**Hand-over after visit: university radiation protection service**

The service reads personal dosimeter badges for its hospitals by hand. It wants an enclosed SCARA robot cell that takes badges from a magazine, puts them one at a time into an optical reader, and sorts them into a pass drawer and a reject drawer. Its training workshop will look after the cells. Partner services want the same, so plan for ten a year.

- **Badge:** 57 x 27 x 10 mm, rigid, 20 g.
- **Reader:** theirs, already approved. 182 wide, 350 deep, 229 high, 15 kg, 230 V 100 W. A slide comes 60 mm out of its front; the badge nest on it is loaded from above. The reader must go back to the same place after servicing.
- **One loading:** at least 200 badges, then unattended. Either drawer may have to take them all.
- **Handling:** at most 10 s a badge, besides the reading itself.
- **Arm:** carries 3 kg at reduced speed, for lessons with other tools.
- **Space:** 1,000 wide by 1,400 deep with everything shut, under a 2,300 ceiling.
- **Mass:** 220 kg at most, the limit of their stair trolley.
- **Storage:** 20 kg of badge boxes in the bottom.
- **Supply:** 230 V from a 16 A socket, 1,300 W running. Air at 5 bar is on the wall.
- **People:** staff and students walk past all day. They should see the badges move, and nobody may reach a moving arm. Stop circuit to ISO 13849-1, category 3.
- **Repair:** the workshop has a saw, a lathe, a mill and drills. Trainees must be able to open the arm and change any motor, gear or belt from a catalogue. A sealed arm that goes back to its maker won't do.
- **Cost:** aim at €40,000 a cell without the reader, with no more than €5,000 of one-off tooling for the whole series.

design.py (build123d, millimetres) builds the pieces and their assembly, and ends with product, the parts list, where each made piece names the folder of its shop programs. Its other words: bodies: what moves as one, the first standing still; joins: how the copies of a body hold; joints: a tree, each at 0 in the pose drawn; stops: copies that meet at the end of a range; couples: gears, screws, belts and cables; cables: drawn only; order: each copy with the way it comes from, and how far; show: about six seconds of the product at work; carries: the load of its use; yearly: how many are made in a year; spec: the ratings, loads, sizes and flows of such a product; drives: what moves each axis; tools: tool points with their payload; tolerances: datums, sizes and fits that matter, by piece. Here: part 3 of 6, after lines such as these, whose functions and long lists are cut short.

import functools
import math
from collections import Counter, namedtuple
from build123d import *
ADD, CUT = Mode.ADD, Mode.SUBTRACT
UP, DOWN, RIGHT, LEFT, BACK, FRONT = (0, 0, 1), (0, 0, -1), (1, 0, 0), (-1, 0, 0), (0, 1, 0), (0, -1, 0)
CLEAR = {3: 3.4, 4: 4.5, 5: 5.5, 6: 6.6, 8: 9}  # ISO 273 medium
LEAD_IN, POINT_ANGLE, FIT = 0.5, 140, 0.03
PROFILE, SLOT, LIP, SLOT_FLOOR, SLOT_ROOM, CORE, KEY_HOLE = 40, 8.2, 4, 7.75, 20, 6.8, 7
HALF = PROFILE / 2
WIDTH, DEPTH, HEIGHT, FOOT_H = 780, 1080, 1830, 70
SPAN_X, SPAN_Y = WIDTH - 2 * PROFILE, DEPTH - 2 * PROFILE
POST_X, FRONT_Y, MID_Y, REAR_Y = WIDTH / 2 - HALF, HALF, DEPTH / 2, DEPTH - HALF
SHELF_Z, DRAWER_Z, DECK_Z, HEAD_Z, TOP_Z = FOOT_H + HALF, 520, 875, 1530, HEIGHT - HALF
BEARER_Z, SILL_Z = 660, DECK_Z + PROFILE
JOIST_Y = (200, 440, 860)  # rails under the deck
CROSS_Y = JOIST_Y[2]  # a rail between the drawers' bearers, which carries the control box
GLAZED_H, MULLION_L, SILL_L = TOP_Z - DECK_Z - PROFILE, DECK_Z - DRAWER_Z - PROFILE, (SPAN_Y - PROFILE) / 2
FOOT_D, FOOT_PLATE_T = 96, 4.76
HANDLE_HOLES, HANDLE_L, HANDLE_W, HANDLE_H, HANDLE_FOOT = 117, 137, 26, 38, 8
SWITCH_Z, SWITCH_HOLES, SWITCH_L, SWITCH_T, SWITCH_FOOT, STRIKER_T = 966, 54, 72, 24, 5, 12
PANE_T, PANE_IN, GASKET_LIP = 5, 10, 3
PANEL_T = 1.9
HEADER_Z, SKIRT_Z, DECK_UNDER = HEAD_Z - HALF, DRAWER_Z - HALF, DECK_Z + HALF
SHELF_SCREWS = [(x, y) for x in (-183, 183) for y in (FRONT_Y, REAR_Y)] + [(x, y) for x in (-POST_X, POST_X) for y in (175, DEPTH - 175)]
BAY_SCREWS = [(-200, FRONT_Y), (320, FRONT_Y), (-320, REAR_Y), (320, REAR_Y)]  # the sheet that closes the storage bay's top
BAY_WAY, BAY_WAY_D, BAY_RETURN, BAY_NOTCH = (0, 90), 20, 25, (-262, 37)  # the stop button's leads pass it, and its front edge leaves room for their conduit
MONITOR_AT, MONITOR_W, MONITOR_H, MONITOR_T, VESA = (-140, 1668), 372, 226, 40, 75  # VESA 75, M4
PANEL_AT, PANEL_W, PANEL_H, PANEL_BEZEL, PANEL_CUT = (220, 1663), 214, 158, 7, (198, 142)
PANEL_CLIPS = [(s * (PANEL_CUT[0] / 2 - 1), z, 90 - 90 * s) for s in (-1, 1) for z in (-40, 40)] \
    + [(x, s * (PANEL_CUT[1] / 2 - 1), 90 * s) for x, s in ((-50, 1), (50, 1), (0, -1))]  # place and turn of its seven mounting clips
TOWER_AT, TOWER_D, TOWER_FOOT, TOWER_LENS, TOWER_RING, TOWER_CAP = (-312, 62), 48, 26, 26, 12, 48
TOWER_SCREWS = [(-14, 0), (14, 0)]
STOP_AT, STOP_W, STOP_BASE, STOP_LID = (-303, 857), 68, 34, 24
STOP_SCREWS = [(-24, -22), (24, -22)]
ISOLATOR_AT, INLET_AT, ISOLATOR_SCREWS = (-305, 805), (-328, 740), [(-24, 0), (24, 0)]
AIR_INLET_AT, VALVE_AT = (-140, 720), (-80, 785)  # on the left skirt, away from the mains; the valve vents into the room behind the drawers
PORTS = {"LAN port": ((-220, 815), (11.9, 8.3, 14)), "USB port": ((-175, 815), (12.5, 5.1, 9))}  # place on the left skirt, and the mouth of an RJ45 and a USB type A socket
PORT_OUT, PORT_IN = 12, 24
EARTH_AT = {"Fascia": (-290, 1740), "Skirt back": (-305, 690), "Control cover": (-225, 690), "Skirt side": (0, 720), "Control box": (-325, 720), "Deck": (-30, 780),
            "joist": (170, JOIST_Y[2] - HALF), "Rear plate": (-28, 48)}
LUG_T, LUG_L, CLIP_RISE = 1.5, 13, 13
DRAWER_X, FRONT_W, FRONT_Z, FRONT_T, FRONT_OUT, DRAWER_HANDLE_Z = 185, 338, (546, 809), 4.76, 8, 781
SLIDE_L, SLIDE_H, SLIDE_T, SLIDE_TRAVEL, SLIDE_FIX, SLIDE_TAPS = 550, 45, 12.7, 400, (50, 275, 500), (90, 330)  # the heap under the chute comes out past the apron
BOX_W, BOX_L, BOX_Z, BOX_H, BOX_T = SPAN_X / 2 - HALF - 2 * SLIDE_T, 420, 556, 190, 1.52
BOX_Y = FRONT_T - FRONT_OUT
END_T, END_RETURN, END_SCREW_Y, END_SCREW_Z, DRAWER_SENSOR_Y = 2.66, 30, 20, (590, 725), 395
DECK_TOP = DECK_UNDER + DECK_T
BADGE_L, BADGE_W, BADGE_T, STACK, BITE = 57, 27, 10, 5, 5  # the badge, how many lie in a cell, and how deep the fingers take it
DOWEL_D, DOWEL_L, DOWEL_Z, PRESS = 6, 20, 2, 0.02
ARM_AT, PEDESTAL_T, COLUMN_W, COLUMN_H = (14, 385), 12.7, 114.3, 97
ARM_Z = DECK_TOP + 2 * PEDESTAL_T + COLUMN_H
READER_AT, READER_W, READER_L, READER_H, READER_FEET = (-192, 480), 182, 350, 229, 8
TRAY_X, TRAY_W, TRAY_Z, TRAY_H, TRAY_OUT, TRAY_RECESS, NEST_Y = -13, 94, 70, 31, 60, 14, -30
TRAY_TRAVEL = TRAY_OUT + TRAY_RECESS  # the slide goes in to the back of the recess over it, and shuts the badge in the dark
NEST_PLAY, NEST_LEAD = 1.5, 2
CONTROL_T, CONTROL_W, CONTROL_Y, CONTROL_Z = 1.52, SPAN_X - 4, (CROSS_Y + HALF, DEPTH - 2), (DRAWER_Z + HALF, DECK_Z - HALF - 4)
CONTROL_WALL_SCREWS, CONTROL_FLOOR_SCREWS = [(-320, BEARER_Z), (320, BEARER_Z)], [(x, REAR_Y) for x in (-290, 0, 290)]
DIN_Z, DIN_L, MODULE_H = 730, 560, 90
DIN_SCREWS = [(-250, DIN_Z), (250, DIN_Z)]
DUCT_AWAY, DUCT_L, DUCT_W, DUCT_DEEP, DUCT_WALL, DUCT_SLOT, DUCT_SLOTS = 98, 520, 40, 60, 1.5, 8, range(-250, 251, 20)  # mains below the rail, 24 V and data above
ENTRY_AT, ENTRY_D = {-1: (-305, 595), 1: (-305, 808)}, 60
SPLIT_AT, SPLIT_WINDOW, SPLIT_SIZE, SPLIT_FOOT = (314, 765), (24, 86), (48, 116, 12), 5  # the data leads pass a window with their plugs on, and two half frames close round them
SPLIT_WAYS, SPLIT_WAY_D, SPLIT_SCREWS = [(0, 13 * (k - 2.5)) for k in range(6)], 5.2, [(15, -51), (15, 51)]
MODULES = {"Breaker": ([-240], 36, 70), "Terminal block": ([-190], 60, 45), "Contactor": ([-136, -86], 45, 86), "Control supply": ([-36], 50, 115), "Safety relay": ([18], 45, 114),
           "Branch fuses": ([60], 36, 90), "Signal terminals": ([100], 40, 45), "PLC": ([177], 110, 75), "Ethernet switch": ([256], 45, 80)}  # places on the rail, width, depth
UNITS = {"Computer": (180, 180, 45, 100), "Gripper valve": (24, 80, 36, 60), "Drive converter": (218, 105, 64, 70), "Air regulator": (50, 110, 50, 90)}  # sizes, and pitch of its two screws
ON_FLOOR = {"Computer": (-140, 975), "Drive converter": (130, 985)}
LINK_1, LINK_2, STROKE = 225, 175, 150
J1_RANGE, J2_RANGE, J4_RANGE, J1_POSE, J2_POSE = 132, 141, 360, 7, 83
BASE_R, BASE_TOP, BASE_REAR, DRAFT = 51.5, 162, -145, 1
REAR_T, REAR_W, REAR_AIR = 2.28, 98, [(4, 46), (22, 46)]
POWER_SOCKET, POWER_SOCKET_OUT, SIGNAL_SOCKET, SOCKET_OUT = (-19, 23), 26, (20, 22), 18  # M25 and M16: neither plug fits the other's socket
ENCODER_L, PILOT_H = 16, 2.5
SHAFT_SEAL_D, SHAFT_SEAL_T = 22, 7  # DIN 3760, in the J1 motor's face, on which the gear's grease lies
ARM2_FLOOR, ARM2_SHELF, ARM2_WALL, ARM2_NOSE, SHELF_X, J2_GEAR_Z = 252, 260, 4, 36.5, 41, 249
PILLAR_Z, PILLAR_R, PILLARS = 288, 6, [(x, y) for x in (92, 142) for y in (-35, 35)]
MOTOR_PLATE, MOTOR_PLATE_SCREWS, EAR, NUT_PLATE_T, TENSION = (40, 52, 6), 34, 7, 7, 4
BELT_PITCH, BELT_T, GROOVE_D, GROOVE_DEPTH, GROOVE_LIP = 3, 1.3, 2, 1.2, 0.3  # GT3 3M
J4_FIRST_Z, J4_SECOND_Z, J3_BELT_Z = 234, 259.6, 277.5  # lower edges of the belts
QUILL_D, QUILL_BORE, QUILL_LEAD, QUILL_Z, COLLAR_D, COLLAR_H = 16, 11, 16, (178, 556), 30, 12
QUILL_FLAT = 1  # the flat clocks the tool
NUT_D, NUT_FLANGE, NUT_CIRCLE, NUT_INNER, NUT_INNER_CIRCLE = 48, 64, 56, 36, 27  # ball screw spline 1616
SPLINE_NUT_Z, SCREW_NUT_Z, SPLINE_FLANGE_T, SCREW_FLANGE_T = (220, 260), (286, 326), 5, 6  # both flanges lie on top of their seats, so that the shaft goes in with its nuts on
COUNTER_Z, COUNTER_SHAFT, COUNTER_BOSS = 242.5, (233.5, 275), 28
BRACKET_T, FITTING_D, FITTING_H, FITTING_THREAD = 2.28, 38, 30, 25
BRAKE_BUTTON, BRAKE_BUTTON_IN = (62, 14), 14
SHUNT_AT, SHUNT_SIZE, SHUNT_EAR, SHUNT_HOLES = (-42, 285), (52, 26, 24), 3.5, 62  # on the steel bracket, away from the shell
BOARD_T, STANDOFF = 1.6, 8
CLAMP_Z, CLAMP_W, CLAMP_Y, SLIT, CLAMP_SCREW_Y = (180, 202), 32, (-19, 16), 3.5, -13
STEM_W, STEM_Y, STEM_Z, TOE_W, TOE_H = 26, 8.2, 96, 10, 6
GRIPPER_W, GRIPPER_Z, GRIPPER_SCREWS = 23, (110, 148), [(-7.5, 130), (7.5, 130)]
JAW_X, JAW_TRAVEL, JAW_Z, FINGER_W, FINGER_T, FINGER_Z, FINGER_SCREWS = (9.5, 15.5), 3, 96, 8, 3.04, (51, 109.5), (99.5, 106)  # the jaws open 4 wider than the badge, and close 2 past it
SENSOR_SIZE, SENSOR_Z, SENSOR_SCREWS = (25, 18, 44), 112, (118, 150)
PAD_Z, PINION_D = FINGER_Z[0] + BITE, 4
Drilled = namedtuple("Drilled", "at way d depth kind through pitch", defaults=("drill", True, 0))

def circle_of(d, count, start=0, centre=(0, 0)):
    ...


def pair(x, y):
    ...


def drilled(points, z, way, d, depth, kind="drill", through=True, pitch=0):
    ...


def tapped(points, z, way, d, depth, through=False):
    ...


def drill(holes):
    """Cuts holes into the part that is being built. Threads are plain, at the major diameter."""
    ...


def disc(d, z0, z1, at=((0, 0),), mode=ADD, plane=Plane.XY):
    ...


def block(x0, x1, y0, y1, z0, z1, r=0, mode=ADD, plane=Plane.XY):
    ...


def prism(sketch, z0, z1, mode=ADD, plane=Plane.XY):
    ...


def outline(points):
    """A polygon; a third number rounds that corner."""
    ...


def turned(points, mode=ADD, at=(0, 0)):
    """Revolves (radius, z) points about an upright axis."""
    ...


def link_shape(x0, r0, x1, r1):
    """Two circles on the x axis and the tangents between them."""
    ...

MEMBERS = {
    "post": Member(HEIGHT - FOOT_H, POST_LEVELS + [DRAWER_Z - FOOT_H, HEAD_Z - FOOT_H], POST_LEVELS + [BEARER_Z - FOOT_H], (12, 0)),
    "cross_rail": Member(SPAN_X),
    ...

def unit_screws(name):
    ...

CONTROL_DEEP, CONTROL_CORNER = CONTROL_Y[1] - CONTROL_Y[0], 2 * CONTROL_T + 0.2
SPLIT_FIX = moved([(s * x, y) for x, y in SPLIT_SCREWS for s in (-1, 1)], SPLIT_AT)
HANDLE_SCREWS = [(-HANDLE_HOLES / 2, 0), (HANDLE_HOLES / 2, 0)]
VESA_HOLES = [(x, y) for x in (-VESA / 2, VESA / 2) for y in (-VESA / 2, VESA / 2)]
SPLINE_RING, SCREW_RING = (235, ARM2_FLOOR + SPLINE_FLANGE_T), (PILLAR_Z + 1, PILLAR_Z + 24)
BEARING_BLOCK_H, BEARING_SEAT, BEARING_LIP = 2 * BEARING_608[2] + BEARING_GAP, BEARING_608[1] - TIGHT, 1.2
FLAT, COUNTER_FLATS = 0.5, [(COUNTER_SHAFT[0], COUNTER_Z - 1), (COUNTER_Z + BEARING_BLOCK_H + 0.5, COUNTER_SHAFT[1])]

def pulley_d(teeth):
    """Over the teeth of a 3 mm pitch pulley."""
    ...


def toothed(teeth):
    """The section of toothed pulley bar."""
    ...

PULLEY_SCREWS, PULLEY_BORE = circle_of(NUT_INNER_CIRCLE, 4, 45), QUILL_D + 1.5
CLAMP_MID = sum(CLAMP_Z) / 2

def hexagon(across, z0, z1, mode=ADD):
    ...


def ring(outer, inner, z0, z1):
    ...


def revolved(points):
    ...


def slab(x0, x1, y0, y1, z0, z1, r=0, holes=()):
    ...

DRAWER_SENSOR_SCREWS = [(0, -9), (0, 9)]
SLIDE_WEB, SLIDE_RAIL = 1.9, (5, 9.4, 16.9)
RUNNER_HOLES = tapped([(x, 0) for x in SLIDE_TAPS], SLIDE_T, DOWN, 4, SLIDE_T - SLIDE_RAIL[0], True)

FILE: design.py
def make_slide_runner():
    near, far, half = SLIDE_RAIL
    with BuildPart() as runner:
        block(2, SLIDE_L, -half, half, near, far)
        block(2, SLIDE_L, -12, 12, far, SLIDE_T)
        for s in (-1, 1):
            block(SLIDE_L - 10, SLIDE_L, s * 8, s * 14, SLIDE_WEB + 0.2, near)
        disc(12, near, SLIDE_T, [(x, 0) for x in SLIDE_FIX], CUT)
        drill(RUNNER_HOLES)
    return runner.part


# Screens and switch boxes: z = 0 is the panel's face, and z points at the operator.
MONITOR_HOLES = tapped(VESA_HOLES, 0, UP, 4, 10)
MONITOR_GLASS = (-MONITOR_W / 2 + 14, MONITOR_W / 2 - 14, -MONITOR_H / 2 + 24, MONITOR_H / 2 - 14)


def make_monitor():
    with BuildPart() as case:
        block(-MONITOR_W / 2, MONITOR_W / 2, -MONITOR_H / 2, MONITOR_H / 2, MONITOR_T - 18, MONITOR_T, 5)
        fillet(case.edges().group_by(Axis.Z)[-1], 2)
        block(-120, 120, -75, 75, 0, MONITOR_T - 18, 20)
        block(*MONITOR_GLASS, MONITOR_T - 5, MONITOR_T, mode=CUT)
        disc(6, MONITOR_H / 2 - 1, MONITOR_H / 2 + 2, [(84 + 14 * k, MONITOR_T - 8) for k in range(5)], plane=Plane.XZ)
        drill(MONITOR_HOLES)
    return case.part


def make_monitor_screen():
    return slab(*MONITOR_GLASS, MONITOR_T - 5, MONITOR_T - 3)


CLIP_Z, CLIP_SCREW = (-18, -8), (5.5, 0)
CLIP_HOLE = tapped([CLIP_SCREW], CLIP_Z[0], UP, 4, CLIP_Z[1] - CLIP_Z[0], True)
PANEL_FOIL, PANEL_GLASS = (-90, 90, -66, 77), (-77, 77, -37, 50)


def make_touch_panel():
    with BuildPart() as case:
        block(-PANEL_W / 2, PANEL_W / 2, -PANEL_H / 2, PANEL_H / 2, 0, PANEL_BEZEL + 1, 4)
        chamfer(case.edges().group_by(Axis.Z)[-1], 1)
        block(-PANEL_CUT[0] / 2 + 1, PANEL_CUT[0] / 2 - 1, -PANEL_CUT[1] / 2 + 1, PANEL_CUT[1] / 2 - 1, -39, 0, 3)
        block(*PANEL_FOIL, PANEL_BEZEL, PANEL_BEZEL + 1, mode=CUT)
        for x, y, turn in PANEL_CLIPS:
            block(-3, 1, -5, 5, CLIP_Z[0], CLIP_Z[0] + 4, mode=CUT, plane=Plane((x, y, 0)).rotated((0, 0, turn)))
    return case.part


def make_panel_clip():  # hooks into the case, and its screw bears on the fascia's back
    with BuildPart() as clip:
        block(0, 10, -5, 5, *CLIP_Z)
        block(-3, 0, -5, 5, CLIP_Z[0], CLIP_Z[0] + 4)
        drill(CLIP_HOLE)
    return clip.part


def make_touch_panel_keypad():
    with BuildPart() as foil:
        block(*PANEL_FOIL, PANEL_BEZEL, PANEL_BEZEL + 1)
        block(*PANEL_GLASS, PANEL_BEZEL, PANEL_BEZEL + 1, mode=CUT)
        with BuildSketch(Plane.XY.offset(PANEL_BEZEL + 1)):
            with Locations((0, -54)), GridLocations(19.5, 0, 8, 1):
                RectangleRounded(14, 14, 2)
        extrude(amount=1)
    return foil.part


def make_touch_panel_screen():
    return slab(*PANEL_GLASS, PANEL_BEZEL, PANEL_BEZEL + 0.5)


TOWER_HOLES = tapped(TOWER_SCREWS, 0, UP, 4, 10) + drilled([(0, 0)], -4, UP, 8, 20, through=False)


def make_tower_foot():
    with BuildPart() as foot:
        disc(TOWER_D + 1, 0, TOWER_FOOT)
        disc(11.6, -4, 0)
        drill(TOWER_HOLES)
    return foot.part


def make_tower_lens():
    return ring(TOWER_D, TOWER_D - 6, 0, TOWER_LENS)


def make_tower_ring():
    return revolved([(0, 0), (TOWER_D / 2 + 0.5, 0), (TOWER_D / 2 + 0.5, TOWER_RING), (0, TOWER_RING)])


def make_tower_buzzer():
    with BuildPart() as buzzer:
        turned([(0, 0), (TOWER_D / 2 + 0.5, 0), (TOWER_D / 2 + 0.5, TOWER_CAP, 4), (0, TOWER_CAP)])
        for s in (-1, 1):
            block(-17, 17, s * 10, s * TOWER_D, 10, 24, mode=CUT)
    return buzzer.part


STOP_HOLES = tapped(STOP_SCREWS, 0, UP, 4, 10)
STOP_GLAND = (10, 19, 24)  # up from the box's middle, out from the apron, length


def make_stop_box():
    return slab(-STOP_W / 2, STOP_W / 2, -STOP_W / 2, STOP_W / 2, 0, STOP_BASE, 6, STOP_HOLES)


def make_stop_box_lid():
    with BuildPart() as lid:
        block(-STOP_W / 2, STOP_W / 2, -STOP_W / 2, STOP_W / 2, STOP_BASE, STOP_BASE + STOP_LID, 6)
        fillet(lid.edges().group_by(Axis.Z)[-1], 3)
        disc(7, STOP_BASE + STOP_LID - 4, STOP_BASE + STOP_LID, circle_of(74, 4, 45), CUT)
    return lid.part


def make_stop_button():
    return revolved([(0, 0), (14.5, 0), (14.5, 12), (11, 12), (11, 18), (20, 18), (20, 30, 5), (0, 31)])


def make_stop_box_gland():
    with BuildPart() as gland:
        hexagon(24, 0, 7)
        turned([(0, 7), (11.5, 7), (11.5, STOP_GLAND[2], 3), (0, STOP_GLAND[2])])
    return gland.part


ISOLATOR_HOLES = tapped(ISOLATOR_SCREWS, 0, UP, 4, 8)


def make_isolator():
    with BuildPart() as switch:
        block(-33, 33, -33, 33, 0, 14, 5)
        disc(44, 14, 22)
        block(-5, 5, -22, 22, 22, 36, 3)
        disc(33, -50, 0)
        drill(ISOLATOR_HOLES)
    return switch.part


def panel_socket(bore):
    return revolved([(bore / 2, -10), (8, -10), (8, 0), (10.5, 0), (10.5, 4), (9, 4), (9, SOCKET_OUT, 1), (bore / 2, SOCKET_OUT)])


def make_inlet_gland():
    return panel_socket(9.5)


def make_air_inlet():
    return panel_socket(8.1)


PLUG_L, PLUG_D = 56, 37

def make_mains_plug():  # CEE 7/7; z = 0 is the cord's end
    with BuildPart() as plug:
        turned([(0, 0), (7, 0), (9, 22), (PLUG_D / 2, 38), (PLUG_D / 2, PLUG_L, 1), (0, PLUG_L)])
        disc(4.8, PLUG_L, PLUG_L + 19, pair(0, 9.5))
    return plug.part


def make_signal_socket():
    return panel_socket(8.5)


def make_power_socket():
    r = FITTING_THREAD / 2
    return revolved([(5.5, -10), (r, -10), (r, 0), (r + 3, 0), (r + 3, 4), (r + 1, 4), (r + 1, POWER_SOCKET_OUT, 1), (5.5, POWER_SOCKET_OUT)])


def make_port(name):  # a bulkhead coupler, with the same socket at each end
    r, (wide, high, deep) = FITTING_THREAD / 2, PORTS[name][1]
    with BuildPart() as port:
        turned([(0, -PORT_IN), (r - 1.5, -PORT_IN), (r - 1.5, -10), (r, -10), (r, 0), (r + 3, 0), (r + 3, 4), (r + 1, 4), (r + 1, PORT_OUT, 1), (0, PORT_OUT)])
        for z0, z1 in ((PORT_OUT - deep, PORT_OUT), (-PORT_IN, deep - PORT_IN)):
            block(-wide / 2, wide / 2, -high / 2, high / 2, z0, z1, mode=CUT)
    return port.part


DIN_W, DIN_H = 35, 7.5  # top-hat rail to EN 60715


def make_top_hat_rail():
    side = [(13.5, 0), (13.5, DIN_H - 1), (DIN_W / 2, DIN_H - 1), (DIN_W / 2, DIN_H), (12.5, DIN_H), (12.5, 1)]
    with BuildPart() as rail:
        prism(outline(side + [(-y, z) for y, z in side[::-1]]), -DIN_L / 2, DIN_L / 2, plane=Plane.YZ)
        disc(CLEAR[4], 0, 1, [(x, 0) for x, _ in DIN_SCREWS], CUT)
    return rail.part


def make_module(name):
    """A unit that snaps onto the top-hat rail, with a plain shoulder on each side."""
    _, wide, high = MODULES[name]
    side = [(DIN_W / 2 + 0.1, DIN_H), (DIN_W / 2 + 0.1, DIN_H - 1), (DIN_W / 2 - 0.7, DIN_H - 1), (DIN_W / 2 - 0.7, DIN_H - 2), (DIN_W / 2 + 0.1, DIN_H - 4), (DIN_W / 2 + 1.3, DIN_H - 4),
            (DIN_W / 2 + 1.3, DIN_H + 9), (DIN_W / 2 + 3, DIN_H + 9), (DIN_W / 2 + 3, DIN_H), (MODULE_H / 2, DIN_H), (MODULE_H / 2, DIN_H + 0.6 * high), (25, DIN_H + 0.6 * high), (25, DIN_H + high)]
    with BuildPart() as module:
        prism(outline(side + [(-y, z) for y, z in side[::-1]]), -wide / 2, wide / 2, plane=Plane.YZ)
    return module.part


def unit_holes(name):
    return tapped(unit_screws(name), 0, UP, 4, 10)


def make_unit(name):
    wide, long, high, _ = UNITS[name]
    return slab(-wide / 2, wide / 2, -long / 2, long / 2, 0, high, 4, unit_holes(name))


def make_gripper_valve():
    flank = UNITS["Gripper valve"][0] / 2
    with BuildPart() as valve:
        add(make_unit("Gripper valve"))
        disc(10, flank, flank + 20, [(-12, 12), (12, 12)], plane=Plane.YZ)  # exhaust silencers
    return valve.part


# The reader: y = 0 is its front, z = 0 the deck.
LAMP_X, LAMP_Z = 58, [194 - 7.5 * k for k in range(6)]
READER_FACE_T, READER_SEAM, READER_LID_SCREWS = 3, 0.6, [(0, READER_L * k / 4) for k in (1, 2, 3)]
TRAY_SIDES = (TRAY_X - TRAY_W / 2, TRAY_X + TRAY_W / 2)


def make_reader():
    with BuildPart() as case:
        block(-READER_W / 2, READER_W / 2, READER_FEET, READER_H, -READER_L, 0, 2, plane=Plane.XZ)
        for inset, mode in ((-1, CUT), (READER_SEAM, ADD)):  # the seam behind the front plate
            block(inset - READER_W / 2, READER_W / 2 - inset, READER_FEET + inset, READER_H - inset, -READER_FACE_T - READER_SEAM, -READER_FACE_T, 2 - inset, mode, Plane.XZ)
        for at in READER_LID_SCREWS:
            turned([(0, READER_H), (3, READER_H), (3, READER_H + 1.6, 1.2), (1.2, READER_H + 1.6), (1.2, READER_H + 0.4), (0, READER_H + 0.4)], at=at)
        disc(24, 0, READER_FEET, [(x, y) for x in (-70, 70) for y in (24, READER_L - 24)])
        block(TRAY_SIDES[0] - 0.1, TRAY_SIDES[1] + 0.1, 0, 140 + TRAY_TRAVEL, TRAY_Z - 0.1, TRAY_Z + TRAY_H + 0.1, mode=CUT)
        block(TRAY_X - 10.1, TRAY_X + 10.1, 120, 140 + TRAY_TRAVEL, TRAY_Z - 6, TRAY_Z, mode=CUT)
        block(TRAY_X - 37, TRAY_X + 37, 0, TRAY_RECESS, TRAY_Z + TRAY_H, TRAY_Z + TRAY_H + 20, mode=CUT)
        block(TRAY_X - 9, TRAY_X + 9, 2, TRAY_RECESS, TRAY_Z + TRAY_H + 3, TRAY_Z + TRAY_H + 20)
    return case.part


def make_reader_slide():
    with BuildPart() as slide:
        block(*TRAY_SIDES, -TRAY_OUT, 140, TRAY_Z, TRAY_Z + TRAY_H)
        chamfer(slide.edges().filter_by(Axis.X).group_by(Axis.Y)[0].sort_by(Axis.Z)[-1], 7)
        block(TRAY_X - 10, TRAY_X + 10, 120, 140, TRAY_Z - 5, TRAY_Z)
        for x, y in (((BADGE_L + NEST_PLAY) / 2, (BADGE_W + NEST_PLAY) / 2), (FINGER_W / 2 + 2, JAW_X[1] + FINGER_T + 2)):  # the badge's nest, and room for the fingers
            block(TRAY_X - x, TRAY_X + x, NEST_Y - y, NEST_Y + y, TRAY_Z + TRAY_H - BADGE_T, TRAY_Z + TRAY_H, 2, CUT)
        with BuildSketch(Plane.XY.offset(TRAY_Z + TRAY_H)):
            with Locations((TRAY_X, NEST_Y)):
                RectangleRounded(BADGE_L + NEST_PLAY + 2 * NEST_LEAD, BADGE_W + NEST_PLAY + 2 * NEST_LEAD, 2 + NEST_LEAD)
        extrude(amount=-NEST_LEAD, taper=45, mode=CUT)
    return slide.part


def make_reader_lamp():
    return revolved([(0, 0), (2, 0), (2, 2, 1.5), (0, 2)])


# ================================================================ Bought units of the arm
# Strain wave gears: z = 0 is the face toward the motor.
RACE_Z, RACE = 10, 3.5


def gear_seals(gear):
    """Bore and cord of the O-rings in the motor face and the output face."""
    return (gear.circle - 8, 1.5), (gear.bore + 2, 1)


def seal_groove(bore, cord, z, way):
    turned([((bore + cord) / 2 + s * 0.68 * cord, z + way * k * 0.8 * cord) for s, k in ((-1, 0), (1, 0), (1, 1), (-1, 1))], CUT)


def make_flexspline(gear):
    """The hat-shaped flexspline with the outer ring of the crossed roller bearing."""
    cup, race = gear.bore / 2 - 0.1, gear.inner / 2 + 0.05
    with BuildPart() as part:
        turned([(14, 0), (gear.d / 2 - LEAD_IN, 0), (gear.d / 2, LEAD_IN), (gear.d / 2, gear.ring), (race, gear.ring), (race, RACE_Z + RACE - 0.05), (gear.inner / 2 + RACE, RACE_Z), (race, RACE_Z - RACE + 0.05),
                (race, 2), (cup, 2), (cup, gear.high - 2), (cup - 1, gear.high - 2), (cup - 1, 2), (14, 2)])
        seal_groove(*gear_seals(gear)[0], 0, 1)
        disc(CLEAR[3], 0, gear.ring, circle_of(gear.circle, 12), CUT)
    return part.part


def make_crossed_rollers(gear):
    return revolved(circle_of(2 * RACE, 4, 0, (gear.inner / 2, RACE_Z)))


def output_holes(gear):
    return tapped(circle_of(gear.inner_circle, 16), gear.high, DOWN, 3, 10)


def make_circular_spline(gear):
    r = gear.inner / 2
    with BuildPart() as part:
        turned([(gear.bore / 2, 2.5), (r, 2.5), (r, RACE_Z - RACE - 0.03), (r - RACE - 0.03, RACE_Z), (r, RACE_Z + RACE + 0.03), (r, gear.high), (gear.bore / 2, gear.high)])
        seal_groove(*gear_seals(gear)[1], gear.high, -1)
        drill(output_holes(gear))
    return part.part


def make_wave_generator(gear, motor, reach):
    """reach: how far the motor's shaft stands into the gear; its end meets a web, which the screw draws down."""
    r, top = gear.bore / 2 - 1.15, gear.high - 2.5
    with BuildPart() as part:
        turned([(motor.shaft / 2 + 0.01, 3), (10, 3), (10, top - 9), (r, top - 9), (r, top), (4.5, top), (4.5, reach + 2), (CLEAR[4] / 2, reach + 2), (CLEAR[4] / 2, reach), (motor.shaft / 2 + 0.01, reach)])
        block(0, motor.shaft / 2 + 1.6, -1.52, 1.52, 3, reach, mode=CUT)
    return part.part


# Servo motors: z = 0 is the mounting face, and the shaft points up.
def stator_end(motor):
    return ENCODER_L + motor.brake - motor.long


def motor_body(motor, z0, z1):
    """A length of the square case, with its corners relieved for the screws."""
    half = motor.side / 2
    block(-half, half, -half, half, z0, z1, 0.11 * motor.side)
    for x, y in circle_of(motor.circle, 4, 45):
        block(x - math.copysign(4.3, x), 2 * x, y - math.copysign(4.3, y), 2 * y, z0, -motor.flange, mode=CUT)


def make_shaft_seal(motor):
    return ring(SHAFT_SEAL_D, motor.shaft, PILOT_H - SHAFT_SEAL_T, PILOT_H)


def make_motor(motor, sealed=False):
    end = stator_end(motor)
    with BuildPart() as case:
        motor_body(motor, end, 0)
        disc(motor.pilot, 0, PILOT_H)
        disc(CLEAR[4], -motor.flange, 0, circle_of(motor.circle, 4, 45), CUT)
        disc(motor.shaft + 0.1, end, PILOT_H, mode=CUT)
        disc(0.55 * motor.side + 0.6, end + 9.9, -9.9, mode=CUT)
        if sealed:
            disc(SHAFT_SEAL_D, PILOT_H - SHAFT_SEAL_T, PILOT_H, mode=CUT)
    return case.part


def make_brake(motor):
    """Springs clamp the disc until the coil draws the armature off it."""
    end = stator_end(motor)
    with BuildPart() as body:
        motor_body(motor, end - motor.brake, end)
        disc(motor.shaft + 2, end - motor.brake, end, mode=CUT)
        disc(29, end - 6.1, end - 2.9, mode=CUT)
    return body.part


def make_brake_disc(motor):
    return ring(28, motor.shaft, stator_end(motor) - 6, stator_end(motor) - 3)


def make_encoder(motor):
    with BuildPart() as cup:
        disc(0.85 * motor.side, -motor.long, ENCODER_L - motor.long)
        disc(0.85 * motor.side - 3, 4 - motor.long, ENCODER_L - motor.long, mode=CUT)
        block(7, 13, -3, 3, 4 - motor.long, 6.5 - motor.long)  # reading head
    return cup.part


def make_encoder_disc(motor):
    return ring(26, motor.shaft, 7 - motor.long, 9 - motor.long)


def shaft_hole(motor):
    return tapped([(0, 0)], motor.out, DOWN, 4, 12)


def make_rotor(motor, keyed):
    r = motor.shaft / 2
    with BuildPart() as rotor:
        disc(motor.shaft, 7 - motor.long, motor.out)
        disc(0.55 * motor.side, stator_end(motor) + 10, -10)
        if keyed:
            block(r - 1, r + 1.4, -1.5, 1.5, motor.out - 10, motor.out - 1)
            drill(shaft_hole(motor))
        else:
            block(r - FLAT, r + 1, -r, r, 6, motor.out, mode=CUT)
    return rotor.part


AMPLIFIER_T = 14


def make_amplifier(side):
    """The motor's own control board and power stage on a heat spreader, with a power and a bus socket."""
    half = side / 2
    with BuildPart() as unit:
        block(-half, half, -half + 9, half - 9, 0, 5, 2)
        block(-half, half, -half + 9, half - 9, 8, 8 + BOARD_T, 2)
        block(-half + 6, half - 6, -6, 6, 5, 8)
        for x in (-8, 8):
            block(x - 6, x + 6, -4, 4, 8 + BOARD_T, AMPLIFIER_T)
    return unit.part


# Stock pulleys: z = 0 is the belt's lower edge, and the set screw lies on +x.
def set_screw_hole(teeth, wide):
    return [Drilled((pulley_d(teeth) / 2, 0, wide / 2), LEFT, 3, pulley_d(teeth) / 2 - 3.5, "tap")]


def make_stock_pulley(teeth, wide, hub=0, flanged=True):
    """hub: 1 or -1 for a small hub that bears on an inner ring above or below. The bore's flat carries the torque."""
    with BuildPart() as pulley:
        prism(toothed(teeth), -0.2, wide + 0.2)
        for z in (-0.8, wide + 0.2) if flanged else ():
            disc(pulley_d(teeth) + 3.5, z, z + 0.6)
        if hub:
            disc(11.5, *((wide, COUNTER_Z - J4_FIRST_Z) if hub > 0 else (COUNTER_Z + BEARING_BLOCK_H - J4_SECOND_Z, 0)))
        disc(8.01, -5, wide + 5, mode=CUT)
        block(4.005 - FLAT, 5, -2.5, 2.5, 0, wide)
        drill(set_screw_hole(teeth, wide))
    return pulley.part


def make_belt(x0, x1, teeth, wide):
    r0, r1 = (pulley_d(t) / 2 for t in teeth)
    with BuildPart() as belt:
        prism(link_shape(x0, r0 + BELT_T, x1, r1 + BELT_T), 0, wide)
        prism(link_shape(x0, r0, x1, r1), 0, wide, CUT)
    return belt.part


SPLINE_GROOVES = circle_of(QUILL_D + 0.8, 3, 30)


def make_quill():
    with BuildPart() as shaft:
        disc(QUILL_D, *QUILL_Z)
        chamfer(shaft.edges().filter_by(GeomType.CIRCLE), LEAD_IN)
        disc(QUILL_BORE, *QUILL_Z, mode=CUT)
        disc(2.8, *QUILL_Z, SPLINE_GROOVES, CUT)
        block(-QUILL_D / 2, QUILL_D / 2, QUILL_D / 2 - QUILL_FLAT, QUILL_D, QUILL_Z[0], CLAMP_MID + 5, mode=CUT)
        tilt = math.degrees(math.atan(QUILL_LEAD / (2 * QUILL_D)))
        for z in range(CLAMP_Z[1] + 2 * COLLAR_H, QUILL_Z[1] - 2 * COLLAR_H, QUILL_LEAD):
            plane = Plane(Location((0, 0, z), (tilt, 0, 0)))
            add(Solid.make_cylinder(QUILL_D, 2, plane).cut(Solid.make_cylinder(QUILL_D / 2 - 0.8, 4 * QUILL_D, Plane((0, 0, z - 2 * QUILL_D)))), mode=CUT)
    return shaft.part


def nut_housing(z0, z1, flange, t, holes):
    """The outer ring of a nut's own bearing, with its flange."""
    r, mid = NUT_INNER / 2 + 0.05, (z0 + z1) / 2
    with BuildPart() as housing:
        disc(NUT_D, z0, z1)
        disc(NUT_FLANGE, flange, flange + t)
        disc(2 * r, z0, z1, mode=CUT)
        disc(2 * r + 4, mid - 4.05, mid + 4.05, mode=CUT)
        drill(holes)
    return housing.part


SPLINE_FLANGE_HOLES = tapped(circle_of(NUT_CIRCLE, 6), ARM2_FLOOR, UP, 4, SPLINE_FLANGE_T, True)  # the pulley covers them, so the screws come from below
SPLINE_NUT_HOLES, SCREW_NUT_HOLES = tapped(PULLEY_SCREWS, SPLINE_NUT_Z[1], DOWN, 3, 8), tapped(PULLEY_SCREWS, SCREW_NUT_Z[0], UP, 3, 8)


def turning_nut(heights, ring_z, holes, keys=()):
    mid = sum(ring_z) / 2
    with BuildPart() as body:
        disc(NUT_INNER, *heights)
        disc(NUT_INNER + 4, mid - 4, mid + 4)
        disc(QUILL_D + 0.05, *heights, mode=CUT)
        if keys:
            disc(2.7, heights[0] + 2, heights[1] - 2, keys)
        drill(holes)
    return body.part


def make_spline_nut_housing():
    return nut_housing(*SPLINE_RING, ARM2_FLOOR, SPLINE_FLANGE_T, SPLINE_FLANGE_HOLES)


def make_spline_nut():
    return turning_nut(SPLINE_NUT_Z, SPLINE_RING, SPLINE_NUT_HOLES, SPLINE_GROOVES)


def make_screw_nut_housing():
    seat = PILLAR_Z + NUT_PLATE_T
    return nut_housing(*SCREW_RING, seat, SCREW_FLANGE_T, drilled(circle_of(NUT_CIRCLE, 6), seat, UP, CLEAR[4], SCREW_FLANGE_T))


def make_screw_nut():
    return turning_nut(SCREW_NUT_Z, SCREW_RING, SCREW_NUT_HOLES)


def make_stop_collar():
    with BuildPart() as collar:
        disc(COLLAR_D, 0, COLLAR_H)
        chamfer(collar.edges().filter_by(GeomType.CIRCLE), 0.6)
        disc(QUILL_D, 0, COLLAR_H, mode=CUT)
        block(-0.8, 0.8, -COLLAR_D, 0, 0, COLLAR_H, mode=CUT)
        disc(7.4, 4, COLLAR_D, [(-11.3, COLLAR_H / 2)], CUT, Plane.YZ)
        disc(6.8, 4, 8, [(-11.3, COLLAR_H / 2)], plane=Plane.YZ)
    return collar.part


def make_conduit_fitting():
    with BuildPart() as fitting:
        turned([(10, -9), (FITTING_THREAD / 2, -9), (FITTING_THREAD / 2, 0), (FITTING_D / 2, 0), (FITTING_D / 2, 12), (FITTING_D / 2 - 1.5, 13), (FITTING_D / 2 - 1.5, FITTING_H, 3),
                (14.3, FITTING_H), (14.3, 12), (10, 12)])
    return fitting.part


def make_arm_lamp():
    return revolved([(0, -6), (4, -6), (4, 0), (9.5, 0), (9.5, 11), (8.5, 11), (8.5, 22, 5), (0, 22)])


UNION_OUT, UNION_IN = 11, 15


def make_air_union():
    """A push-in socket at each end."""
    return revolved([(2.1, -UNION_IN), (3.4, -UNION_IN), (3.4, -9), (4, -9), (4, 0), (4.8, 0), (4.8, UNION_OUT, 1), (2.1, UNION_OUT), (2.1, 0), (1.3, 0), (1.3, -4), (2.1, -4)])


def make_tool_socket():
    return revolved([(2, -6), (4, -6), (4, 0), (5.5, 0), (5.5, 10, 1), (2, 10)])


def make_brake_button():
    return revolved([(0, -BRAKE_BUTTON_IN), (3.4, -BRAKE_BUTTON_IN), (3.4, -6), (4, -6), (4, 0), (5, 0), (5, 4), (3.5, 4), (3.5, 7, 1), (0, 7)])


def make_shunt_regulator():
    long, wide, high = SHUNT_SIZE
    with BuildPart() as unit:
        block(-long / 2, long / 2, -wide / 2, wide / 2, 0, high, 2)
        block(-SHUNT_HOLES / 2 - 5, SHUNT_HOLES / 2 + 5, -wide / 2, wide / 2, 0, SHUNT_EAR, 2)
        disc(CLEAR[4], 0, SHUNT_EAR, circle_of(SHUNT_HOLES, 2), CUT)
    return unit.part


# The gripper and what goes with it stand in the adapter's coordinates.
GUIDE = (GRIPPER_Z[0] + 2, GRIPPER_Z[0] + 5)
JAW_HOLES = [Drilled((JAW_X[1], 0, z), LEFT, 3, JAW_X[1] - JAW_X[0], "tap") for z in FINGER_SCREWS]
GRIPPER_PORTS = [(-5.5, -2), (5.5, -2)]


def make_gripper():
    with BuildPart() as body:
        block(-GRIPPER_W / 2, GRIPPER_W / 2, -STEM_Y, STEM_Y, *GRIPPER_Z, 1.5)
        block(-JAW_X[1] - 1.5, JAW_X[1] + 1.5, -STEM_Y, STEM_Y, GRIPPER_Z[0], GUIDE[1] + 2)
        for s in (-1, 1):
            block(s * (JAW_X[0] - JAW_TRAVEL), s * JAW_X[1], -4.05, 4.05, GRIPPER_Z[0], GUIDE[0], mode=CUT)
        block(-JAW_X[1], JAW_X[1], -6.05, 6.05, GUIDE[0] - 0.05, GUIDE[1] + 0.05, mode=CUT)
        disc(2.05, GUIDE[0] - 1.55, GUIDE[1] + 4.05, mode=CUT)
        disc(7, GRIPPER_Z[1], GRIPPER_Z[1] + 8, GRIPPER_PORTS)
        disc(CLEAR[3], -STEM_Y, STEM_Y, GRIPPER_SCREWS, CUT, Plane.XZ)
    return body.part


def make_jaw():
    with BuildPart() as jaw:
        block(*JAW_X, -4, 4, JAW_Z, GUIDE[0])
        block(*JAW_X, -6, 6, *GUIDE)
        block(-JAW_TRAVEL, JAW_X[0], PINION_D / 2 + 0.05, 6, *GUIDE)  # its rack
        drill(JAW_HOLES)
    return jaw.part


def make_gripper_pinion():
    with BuildPart() as pinion:
        disc(PINION_D, *GUIDE)
        disc(2, GUIDE[0] - 1.5, GUIDE[1] + 4)
    return pinion.part


SENSOR_HOLES = [Drilled((0, CLAMP_Y[1], z), BACK, CLEAR[3], SENSOR_SIZE[1]) for z in SENSOR_SCREWS]


def make_height_sensor():
    wide, thick, high = SENSOR_SIZE
    return slab(-wide / 2, wide / 2, CLAMP_Y[1], CLAMP_Y[1] + thick, SENSOR_Z, SENSOR_Z + high, 2, SENSOR_HOLES)


def make_plunger_body():
    with BuildPart() as body:
        hexagon(9, STEM_Z - 15, STEM_Z)
        disc(5, STEM_Z, STEM_Z + TOE_H - 0.5)
    return body.part


def make_plunger_rod():
    return revolved([(0, PAD_Z + 3), (4, PAD_Z + 3), (4, STEM_Z - 15), (0, STEM_Z - 15)])


def make_plunger_pad():
    return revolved([(0, PAD_Z), (5, PAD_Z), (4, PAD_Z + 3), (0, PAD_Z + 3)])


# ================================================================ Where each copy goes, and in which order
PLACES, BODIES, JOINS, GROUPS, ORDER, JOINTS, STOPS, SCREWS = {}, {"frame": []}, [], [], [], [], [], {}
WORLD = Location()


def put(piece, place, body="frame"):
    PLACES.setdefault(piece, []).append(place)
    copy = f"{piece}-{len(PLACES[piece])}"
    BODIES.setdefault(body, []).append(copy)
    return copy


def facing(at, normal, along=None):
    return Location(Plane(at, x_dir=along, z_dir=normal))


def point(frame, at):
    return [round(v, 3) for v in (frame * Pos(*at)).position]


def toward(frame, way):
    return [round(b - a, 6) for a, b in zip(frame.position, (frame * Pos(*way)).position)]


def step(copies, way=UP, travel=None, frame=WORLD):
    entry = {"put": [copies] if isinstance(copies, str) else list(copies)}
    return entry | ({"from": toward(frame, way), "travel": travel} if travel else {})


def group(name, steps):
    GROUPS.append({"group": name, "steps": steps})
    return "@" + name


def screws(kind, d, long, frame, points, z=0, body="frame", lock=""):
    """Screws whose heads bear at z and face the frame's +z; gives the step that drives them."""
    name = f"{kind} M{d}x{long}" + (f", {lock}" if lock else "")
    SCREWS[name] = (kind, d, long)
    return step([put(name, frame * Pos(x, y, z), body) for x, y in points], UP, long + 2, frame)


FLIP = Rot(180, 0, 0)


def from_below(kind, d, long, frame, points, z=0, body="frame", lock=""):
    return screws(kind, d, long, frame * FLIP, [(x, -y) for x, y in points], -z, body, lock)


# The arm shakes, so its screws are locked. Those through the printed covers are bought with a nylon patch, as thread lock would crack them.
locked, locked_below = (functools.partial(drive, lock="thread lock") for drive in (screws, from_below))
patched, patched_below = (functools.partial(drive, lock="nylon patch") for drive in (screws, from_below))


def clinch_nuts(d, sheet, face, points, body="frame"):
    """z = 0 of face is the side of the sheet that their bodies stand on."""
    nuts = [put(f"Clinch nut M{d}", face * Pos(x, y, 0), body) for x, y in points]
    JOINS.extend([copy, sheet, "press"] for copy in nuts)
    return step(nuts, UP, 5, face)


def earth_stud(seat, t):
    """A screw through a sheet, with a lug and a nut on it."""
    return [from_below("Button screw", 5, 10, seat, [(0, 0)], -t), step(put("Earth lug", seat), UP, 12, seat), step(put("Earth nut", seat * Pos(0, 0, LUG_T)), UP, 12, seat)]


def grommet(piece, sheet, face, join="snap"):
    copy = put(piece, face)
    JOINS.append([copy, sheet, join])
    return step(copy, UP, 20, face)


def stuck_on(piece, host, face):
    copy = put(piece, face)
    JOINS.append([copy, host, "glue"])
    return step(copy, UP, 10, face)


def locating_pins(plate, face, points, z=DOWEL_Z, size=f"{DOWEL_D}x{DOWEL_L}", body="frame"):
    """A dowel and a diamond pin, pressed in until their lower ends stand at z; the two lie along the face's y."""
    pins = [put(f"{kind} {size}", face * Pos(*at, z), body) for kind, at in zip(("Dowel", "Diamond pin"), points)]
    JOINS.extend([pin, plate, "press"] for pin in pins)
    return step(pins, UP, 25, face)


Bar = namedtuple("Bar", "group copy place long body steps nuts")
BARS = []


def bar(kind, start, way, across, body="frame", frame=WORLD):
    """A profile with its end screws, whose heads wait to slide into the next profile's slot."""
    member, place = MEMBERS[kind], frame * facing(start, way, across)
    copy = put(kind.replace("_", " ").capitalize(), place, body)
    steps = [step(copy)]
    if member.ends[0] == 8:
        steps.append(from_below("Button screw", 8, 25, place, [(0, 0)], -LIP, body))
    if member.ends[1] == 8:
        steps.append(screws("Button screw", 8, 25, place, [(0, 0)], member.long + LIP, body))
    BARS.append(Bar(group(copy.replace("-", " ").lower(), steps), copy, place, member.long, body, steps, []))
    return BARS[-1]


def bar_under(at):
    """The profile in whose face a point lies."""
    for found in BARS:
        x, y, z = point(found.place.inverse(), at)
        if 0 < z < found.long and min(abs(x), abs(y)) < 0.1 and abs(max(abs(x), abs(y)) - HALF) < 0.1:
            return found
    raise ValueError(f"no slot at {at}")


def slot_screws(kind, d, long, face, points, grip, body=None):
    """Screws into slot nuts; z = 0 of face lies on the profiles, and the nuts are loaded from the profiles' ends."""
    for x, y in points:
        at = point(face, (x, y, 0))
        host = bar_under(at)
        host.nuts.append(put(f"Slot nut M{d}", facing(at, toward(face, UP), toward(host.place, UP)), host.body))
    return screws(kind, d, long, face, points, grip, body or host.body)


def cover_slot(kind, face, x, y):
    at = point(face, (x, y, 0))
    host = bar_under(at)
    along, out = Vector(toward(host.place, UP)), Vector(toward(face, UP))
    copy = put(f"Slot cover, {kind}", facing(at, along, out.cross(along)), host.body)
    JOINS.append([copy, host.copy, "snap"])
    return copy


def glazing(name, frame, body="frame"):
    """A pane in its gasket; z = 0 of the frame is the pane's middle."""
    place = frame * Pos(0, 0, -PANE_T / 2)
    glass, rubber = put(f"{name} pane", place, body), put(f"{name} gasket", place, body)
    return group(glass.replace("-", " ").lower(), [step(glass), {"put": [rubber], "in_place": "wound"}])  # the strip is pushed on round the edge


# Faces of the cabinet: x to the right and y up as seen from outside.
FRONT_FACE, REAR_FACE = facing((0, 0, 0), FRONT, RIGHT), facing((0, DEPTH, 0), BACK, LEFT)
SIDE_FACES = {-1: facing((-WIDTH / 2, MID_Y, 0), LEFT, FRONT), 1: facing((WIDTH / 2, MID_Y, 0), RIGHT, BACK)}
LONG = HEIGHT + 100
CONTROL_BACK = facing((0, CONTROL_Y[0], 0), BACK, LEFT)
CONTROL_WALL, CONTROL_FLOOR = CONTROL_BACK * Pos(0, 0, CONTROL_T), Pos(0, 0, CONTROL_Z[0] + CONTROL_T)
BASE = Pos(*ARM_AT, ARM_Z) * Rot(0, 0, -90)
ARM_REAR = BASE * facing((BASE_REAR - REAR_T, 0, 0), RIGHT, BACK)
# Where each earth lug lies: z points out of the metal, and x along the wire.
EARTHS = {"box": CONTROL_WALL * Pos(*EARTH_AT["Control box"], 0) * Rot(0, 0, -90), "frame": facing((*EARTH_AT["joist"], DECK_Z), FRONT, DOWN),
          "deck": facing((*EARTH_AT["Deck"], DECK_UNDER), DOWN, BACK), "fascia": FRONT_FACE * Pos(*EARTH_AT["Fascia"], 0) * FLIP,
          "back": REAR_FACE * Pos(*EARTH_AT["Skirt back"], 0) * FLIP, "cover": REAR_FACE * Pos(*EARTH_AT["Control cover"], 0) * FLIP,
          "arm": ARM_REAR * Pos(*EARTH_AT["Rear plate"], REAR_T)}
EARTHS |= {side: facing((side * WIDTH / 2, MID_Y, EARTH_AT["Skirt side"][1]), (-side, 0, 0), BACK) for side in (-1, 1)}
UNIT_SEATS = {name: CONTROL_FLOOR * Pos(*at, 0) for name, at in ON_FLOOR.items()} | {"Gripper valve": SIDE_FACES[-1] * Pos(*VALVE_AT, 0) * FLIP}
CONDUIT_CLIPS = [facing((-POST_X - 4, 0, 650), FRONT, DOWN), facing((-290, FRONT_Y, SKIRT_Z), DOWN, RIGHT)]
PLUG = facing((-INLET_AT[0] - 50, DEPTH + 80, PLUG_D / 2), LEFT, UP)


def lay_out_frame():
    def across(kind, y, z):
        return bar(kind, (-SPAN_X / 2, y, z), RIGHT, UP).group

    def along(kind, x, z, y=PROFILE):
        return bar(kind, (x, y, z), BACK, UP).group

    sides, ends = (-POST_X, POST_X), (FRONT_Y, REAR_Y)
    posts = [bar("post", (x, y, FOOT_H), UP, RIGHT) for y in ends for x in sides]
    ORDER.append(step([post.group for post in posts]))
    ORDER.extend([step([across("cross_rail", y, SHELF_Z) for y in ends], UP, LONG), step([along("side_rail", x, SHELF_Z) for x in sides], UP, LONG)])
    for post in posts:
        floor = Pos(post.place.position.X, post.place.position.Y, 0)
        steps = [step(put("Levelling foot", floor)), step(put("Foot nut", floor * Pos(0, 0, FOOT_H - FOOT_PLATE_T - 10.8)), UP, 50),
                 step(put("Foot plate", floor * Pos(0, 0, FOOT_H - FOOT_PLATE_T)), UP, 40)]
        ORDER.append(step(group("foot of " + post.group[1:], steps), DOWN, 40))
    shelf = Pos(0, 0, SHELF_Z + HALF)
    ORDER.extend([step(put("Shelf", shelf), UP, LONG), slot_screws("Button screw", 5, 12, shelf, SHELF_SCREWS, PANEL_T)])

    mullion = bar("mullion", (0, FRONT_Y, DRAWER_Z + HALF), UP, RIGHT).group
    divider = group("divider", [step(mullion), step(along("centre_bearer", 0, BEARER_Z), UP, MULLION_L)])
    rails = [across("drawer_rail", FRONT_Y, z) for z in (DRAWER_Z, DECK_Z)] + [bar("drawer_rail", (-SPAN_X / 2, CROSS_Y, BEARER_Z), RIGHT, BACK).group]
    steps = [step(rails), step(divider, RIGHT, SPAN_X), step([along("side_bearer", x, BEARER_Z) for x in sides], FRONT, DEPTH)]
    cover, under, points = put("Bay cover", Pos(0, 0, SKIRT_Z - PANEL_T)), facing((0, 0, SKIRT_Z), DOWN, RIGHT), [(x, -y) for x, y in BAY_SCREWS]
    steps += [step(group("bay cover", [step(cover), grommet("Bay grommet", cover, Pos(*BAY_WAY, SKIRT_Z))]), DOWN, 40), slot_screws("Button screw", 5, 12, under, points[:2], PANEL_T)]
    ORDER.extend([step(group("drawer bay", steps), UP, LONG), step([across("cross_rail", REAR_Y, z) for z in (DRAWER_Z, DECK_Z)], UP, LONG)])
    ORDER.append(slot_screws("Button screw", 5, 12, under, points[2:], PANEL_T))

    steps = [step([along("deck_rail", x, DECK_Z) for x in sides]), step([across("cross_rail", y, DECK_Z) for y in JOIST_Y], BACK, DEPTH)]
    steps.append(step([bar("mid_post", (x, MID_Y, DECK_UNDER), UP, RIGHT).group for x in sides], BACK, DEPTH))
    steps.append(step([along("sill", x, SILL_Z) for x in sides], UP, GLAZED_H))
    pane_z = (SILL_Z + TOP_Z) / 2
    steps.append(step([glazing("Side", facing((x, PROFILE + SILL_L / 2, pane_z), RIGHT, BACK)) for x in sides], UP, GLAZED_H + 20))
    steps.append(step([along("top_rail", x, TOP_Z) for x in sides], BACK, DEPTH))
    ORDER.append(step(group("side walls", steps), UP, LONG))
    ORDER.extend([step(put("Earth lug", EARTHS["frame"]), FRONT, 10), slot_screws("Button screw", 5, 12, EARTHS["frame"], [(0, 0)], LUG_T)])
    ORDER.extend([step(across("cross_rail", REAR_Y, SILL_Z), UP, LONG), step(glazing("Rear", facing((0, REAR_Y, pane_z), FRONT, RIGHT)), UP, LONG)])
    ORDER.extend([step(across("cross_rail", FRONT_Y, HEAD_Z), UP, LONG), step([across("cross_rail", y, TOP_Z) for y in ends], UP, 100)])


def unit_on(name, face, t):
    return [step(put(name, face), UP, 10, face), from_below("Button screw", 4, 8, face, unit_screws(name), -t)]


def lay_out_controls():
    """The box is fitted out and wired on the bench, and goes into the frame from behind."""
    box, rail = put("Control box", CONTROL_BACK), put("Top-hat rail", CONTROL_WALL * Pos(0, DIN_Z, 0))
    steps = [step(box), clinch_nuts(4, box, CONTROL_BACK * Rot(0, 180, 0), [(-x, z) for x, z in DIN_SCREWS + SPLIT_FIX]), *(grommet("Cable entry", box, CONTROL_WALL * Pos(*at, 0)) for at in ENTRY_AT.values()),
             *earth_stud(EARTHS["box"], CONTROL_T), step(rail, BACK, 20), screws("Button screw", 4, 6, CONTROL_WALL, DIN_SCREWS, 1)]
    for half in (CONTROL_WALL * Pos(*SPLIT_AT, 0) * Rot(0, 0, turn) for turn in (0, 180)):
        steps += [step(put("Split entry half", half), BACK, 20), screws("Button screw", 4, 10, half, SPLIT_SCREWS, SPLIT_FOOT)]
    for name in ON_FLOOR:
        steps += unit_on(name, UNIT_SEATS[name], CONTROL_T)
    modules = [put(name, CONTROL_WALL * Pos(x, DIN_Z, 0)) for name, (places, _, _) in MODULES.items() for x in places]
    JOINS.extend([module, rail, "snap"] for module in modules)
    steps += [*(stuck_on("Wiring duct", box, CONTROL_WALL * Pos(0, DIN_Z + side * DUCT_AWAY, 0)) for side in (-1, 1)), step(modules, BACK, 20)]
    ORDER.extend([{"put": [group("control box", steps)], "path": [[0, 0, 3], [0, CONTROL_DEEP + 20, 0]]}, slot_screws("Button screw", 5, 12, CONTROL_BACK, CONTROL_WALL_SCREWS, CONTROL_T),
                  slot_screws("Button screw", 5, 12, Pos(0, 0, CONTROL_Z[0]), CONTROL_FLOOR_SCREWS, CONTROL_T)])

def lay_out_drawers():
    for side, name in ((-1, "pass drawer"), (1, "reject drawer")):
        x, slides, fixings = side * DRAWER_X, [], []
        for s in (-1, 1):
            face = facing((x + s * (BOX_W / 2 + SLIDE_T), 0, BEARER_Z), (-s, 0, 0), BACK)
            slides.append((put("Slide channel", face), put("Slide runner", face, name)))
            ORDER.extend([step(slides[-1], UP, 30, face), slot_screws("Button screw", 5, 12, face, [(u, 0) for u in SLIDE_FIX], SLIDE_WEB) | {"travel": 30}])
            fixings.append(screws("Button screw", 4, 8, face, [(u, 0) for u in SLIDE_TAPS], SLIDE_T + BOX_T, name))
        front = facing((x, -FRONT_OUT, DRAWER_HANDLE_Z), FRONT, RIGHT)
        steps = [step(put("Drawer box", Pos(x, 0, BOX_Z), name)), step(put("Drawer end", facing((x, BOX_Y, 0), BACK, LEFT), name), FRONT, 40)]
        for s in (-1, 1):
            flank, points = facing((x + s * BOX_W / 2, BOX_Y + END_SCREW_Y, 0), (s, 0, 0), UP), [(z, 0) for z in END_SCREW_Z]
            steps += [screws("Button screw", 4, 8, flank, points, 0, name), step([put("Drawer nut", flank * Pos(*at, -BOX_T - END_T) * FLIP, name) for at in points], DOWN, 10, flank)]
        steps += [step(put("Drawer front", facing((x, BOX_Y, 0), FRONT, RIGHT), name), FRONT, 20), step(put("Handle", front, name), FRONT, 20), screws("Cap screw", 6, 22, front, HANDLE_SCREWS, HANDLE_FOOT, name),
                  step([put("Handle nut", front * Pos(u, 0, -FRONT_T - END_T) * FLIP, name) for u, _ in HANDLE_SCREWS], BACK, 15)]
        seat = facing((side * POST_X, DRAWER_SENSOR_Y, BEARER_Z + HALF), UP, (-side, 0, 0))
        ORDER.extend([step(put("Drawer sensor", seat), UP, 20), slot_screws("Button screw", 5, 16, seat, DRAWER_SENSOR_SCREWS, SWITCH_FOOT) | {"travel": 30},
                      step(group(name, steps), FRONT, BOX_L + 30), *fixings])
        JOINTS.append({"name": name, "type": "slide", "on": "frame", "moves": name, "at": [x, 0, BEARER_Z], "axis": FRONT, "range": [0, SLIDE_TRAVEL]})
        STOPS.extend({"joint": name, "at": at, "between": list(slides[0])} for at in (0, SLIDE_TRAVEL))


ARM1 = BASE * Rot(0, 0, J1_POSE)
ARM2 = ARM1 * Pos(LINK_1, 0, 0) * Rot(0, 0, J2_POSE)
TOOL = ARM2 * Pos(LINK_2, 0, 0)
READER = Pos(*READER_AT, DECK_TOP)
NAMED = {}
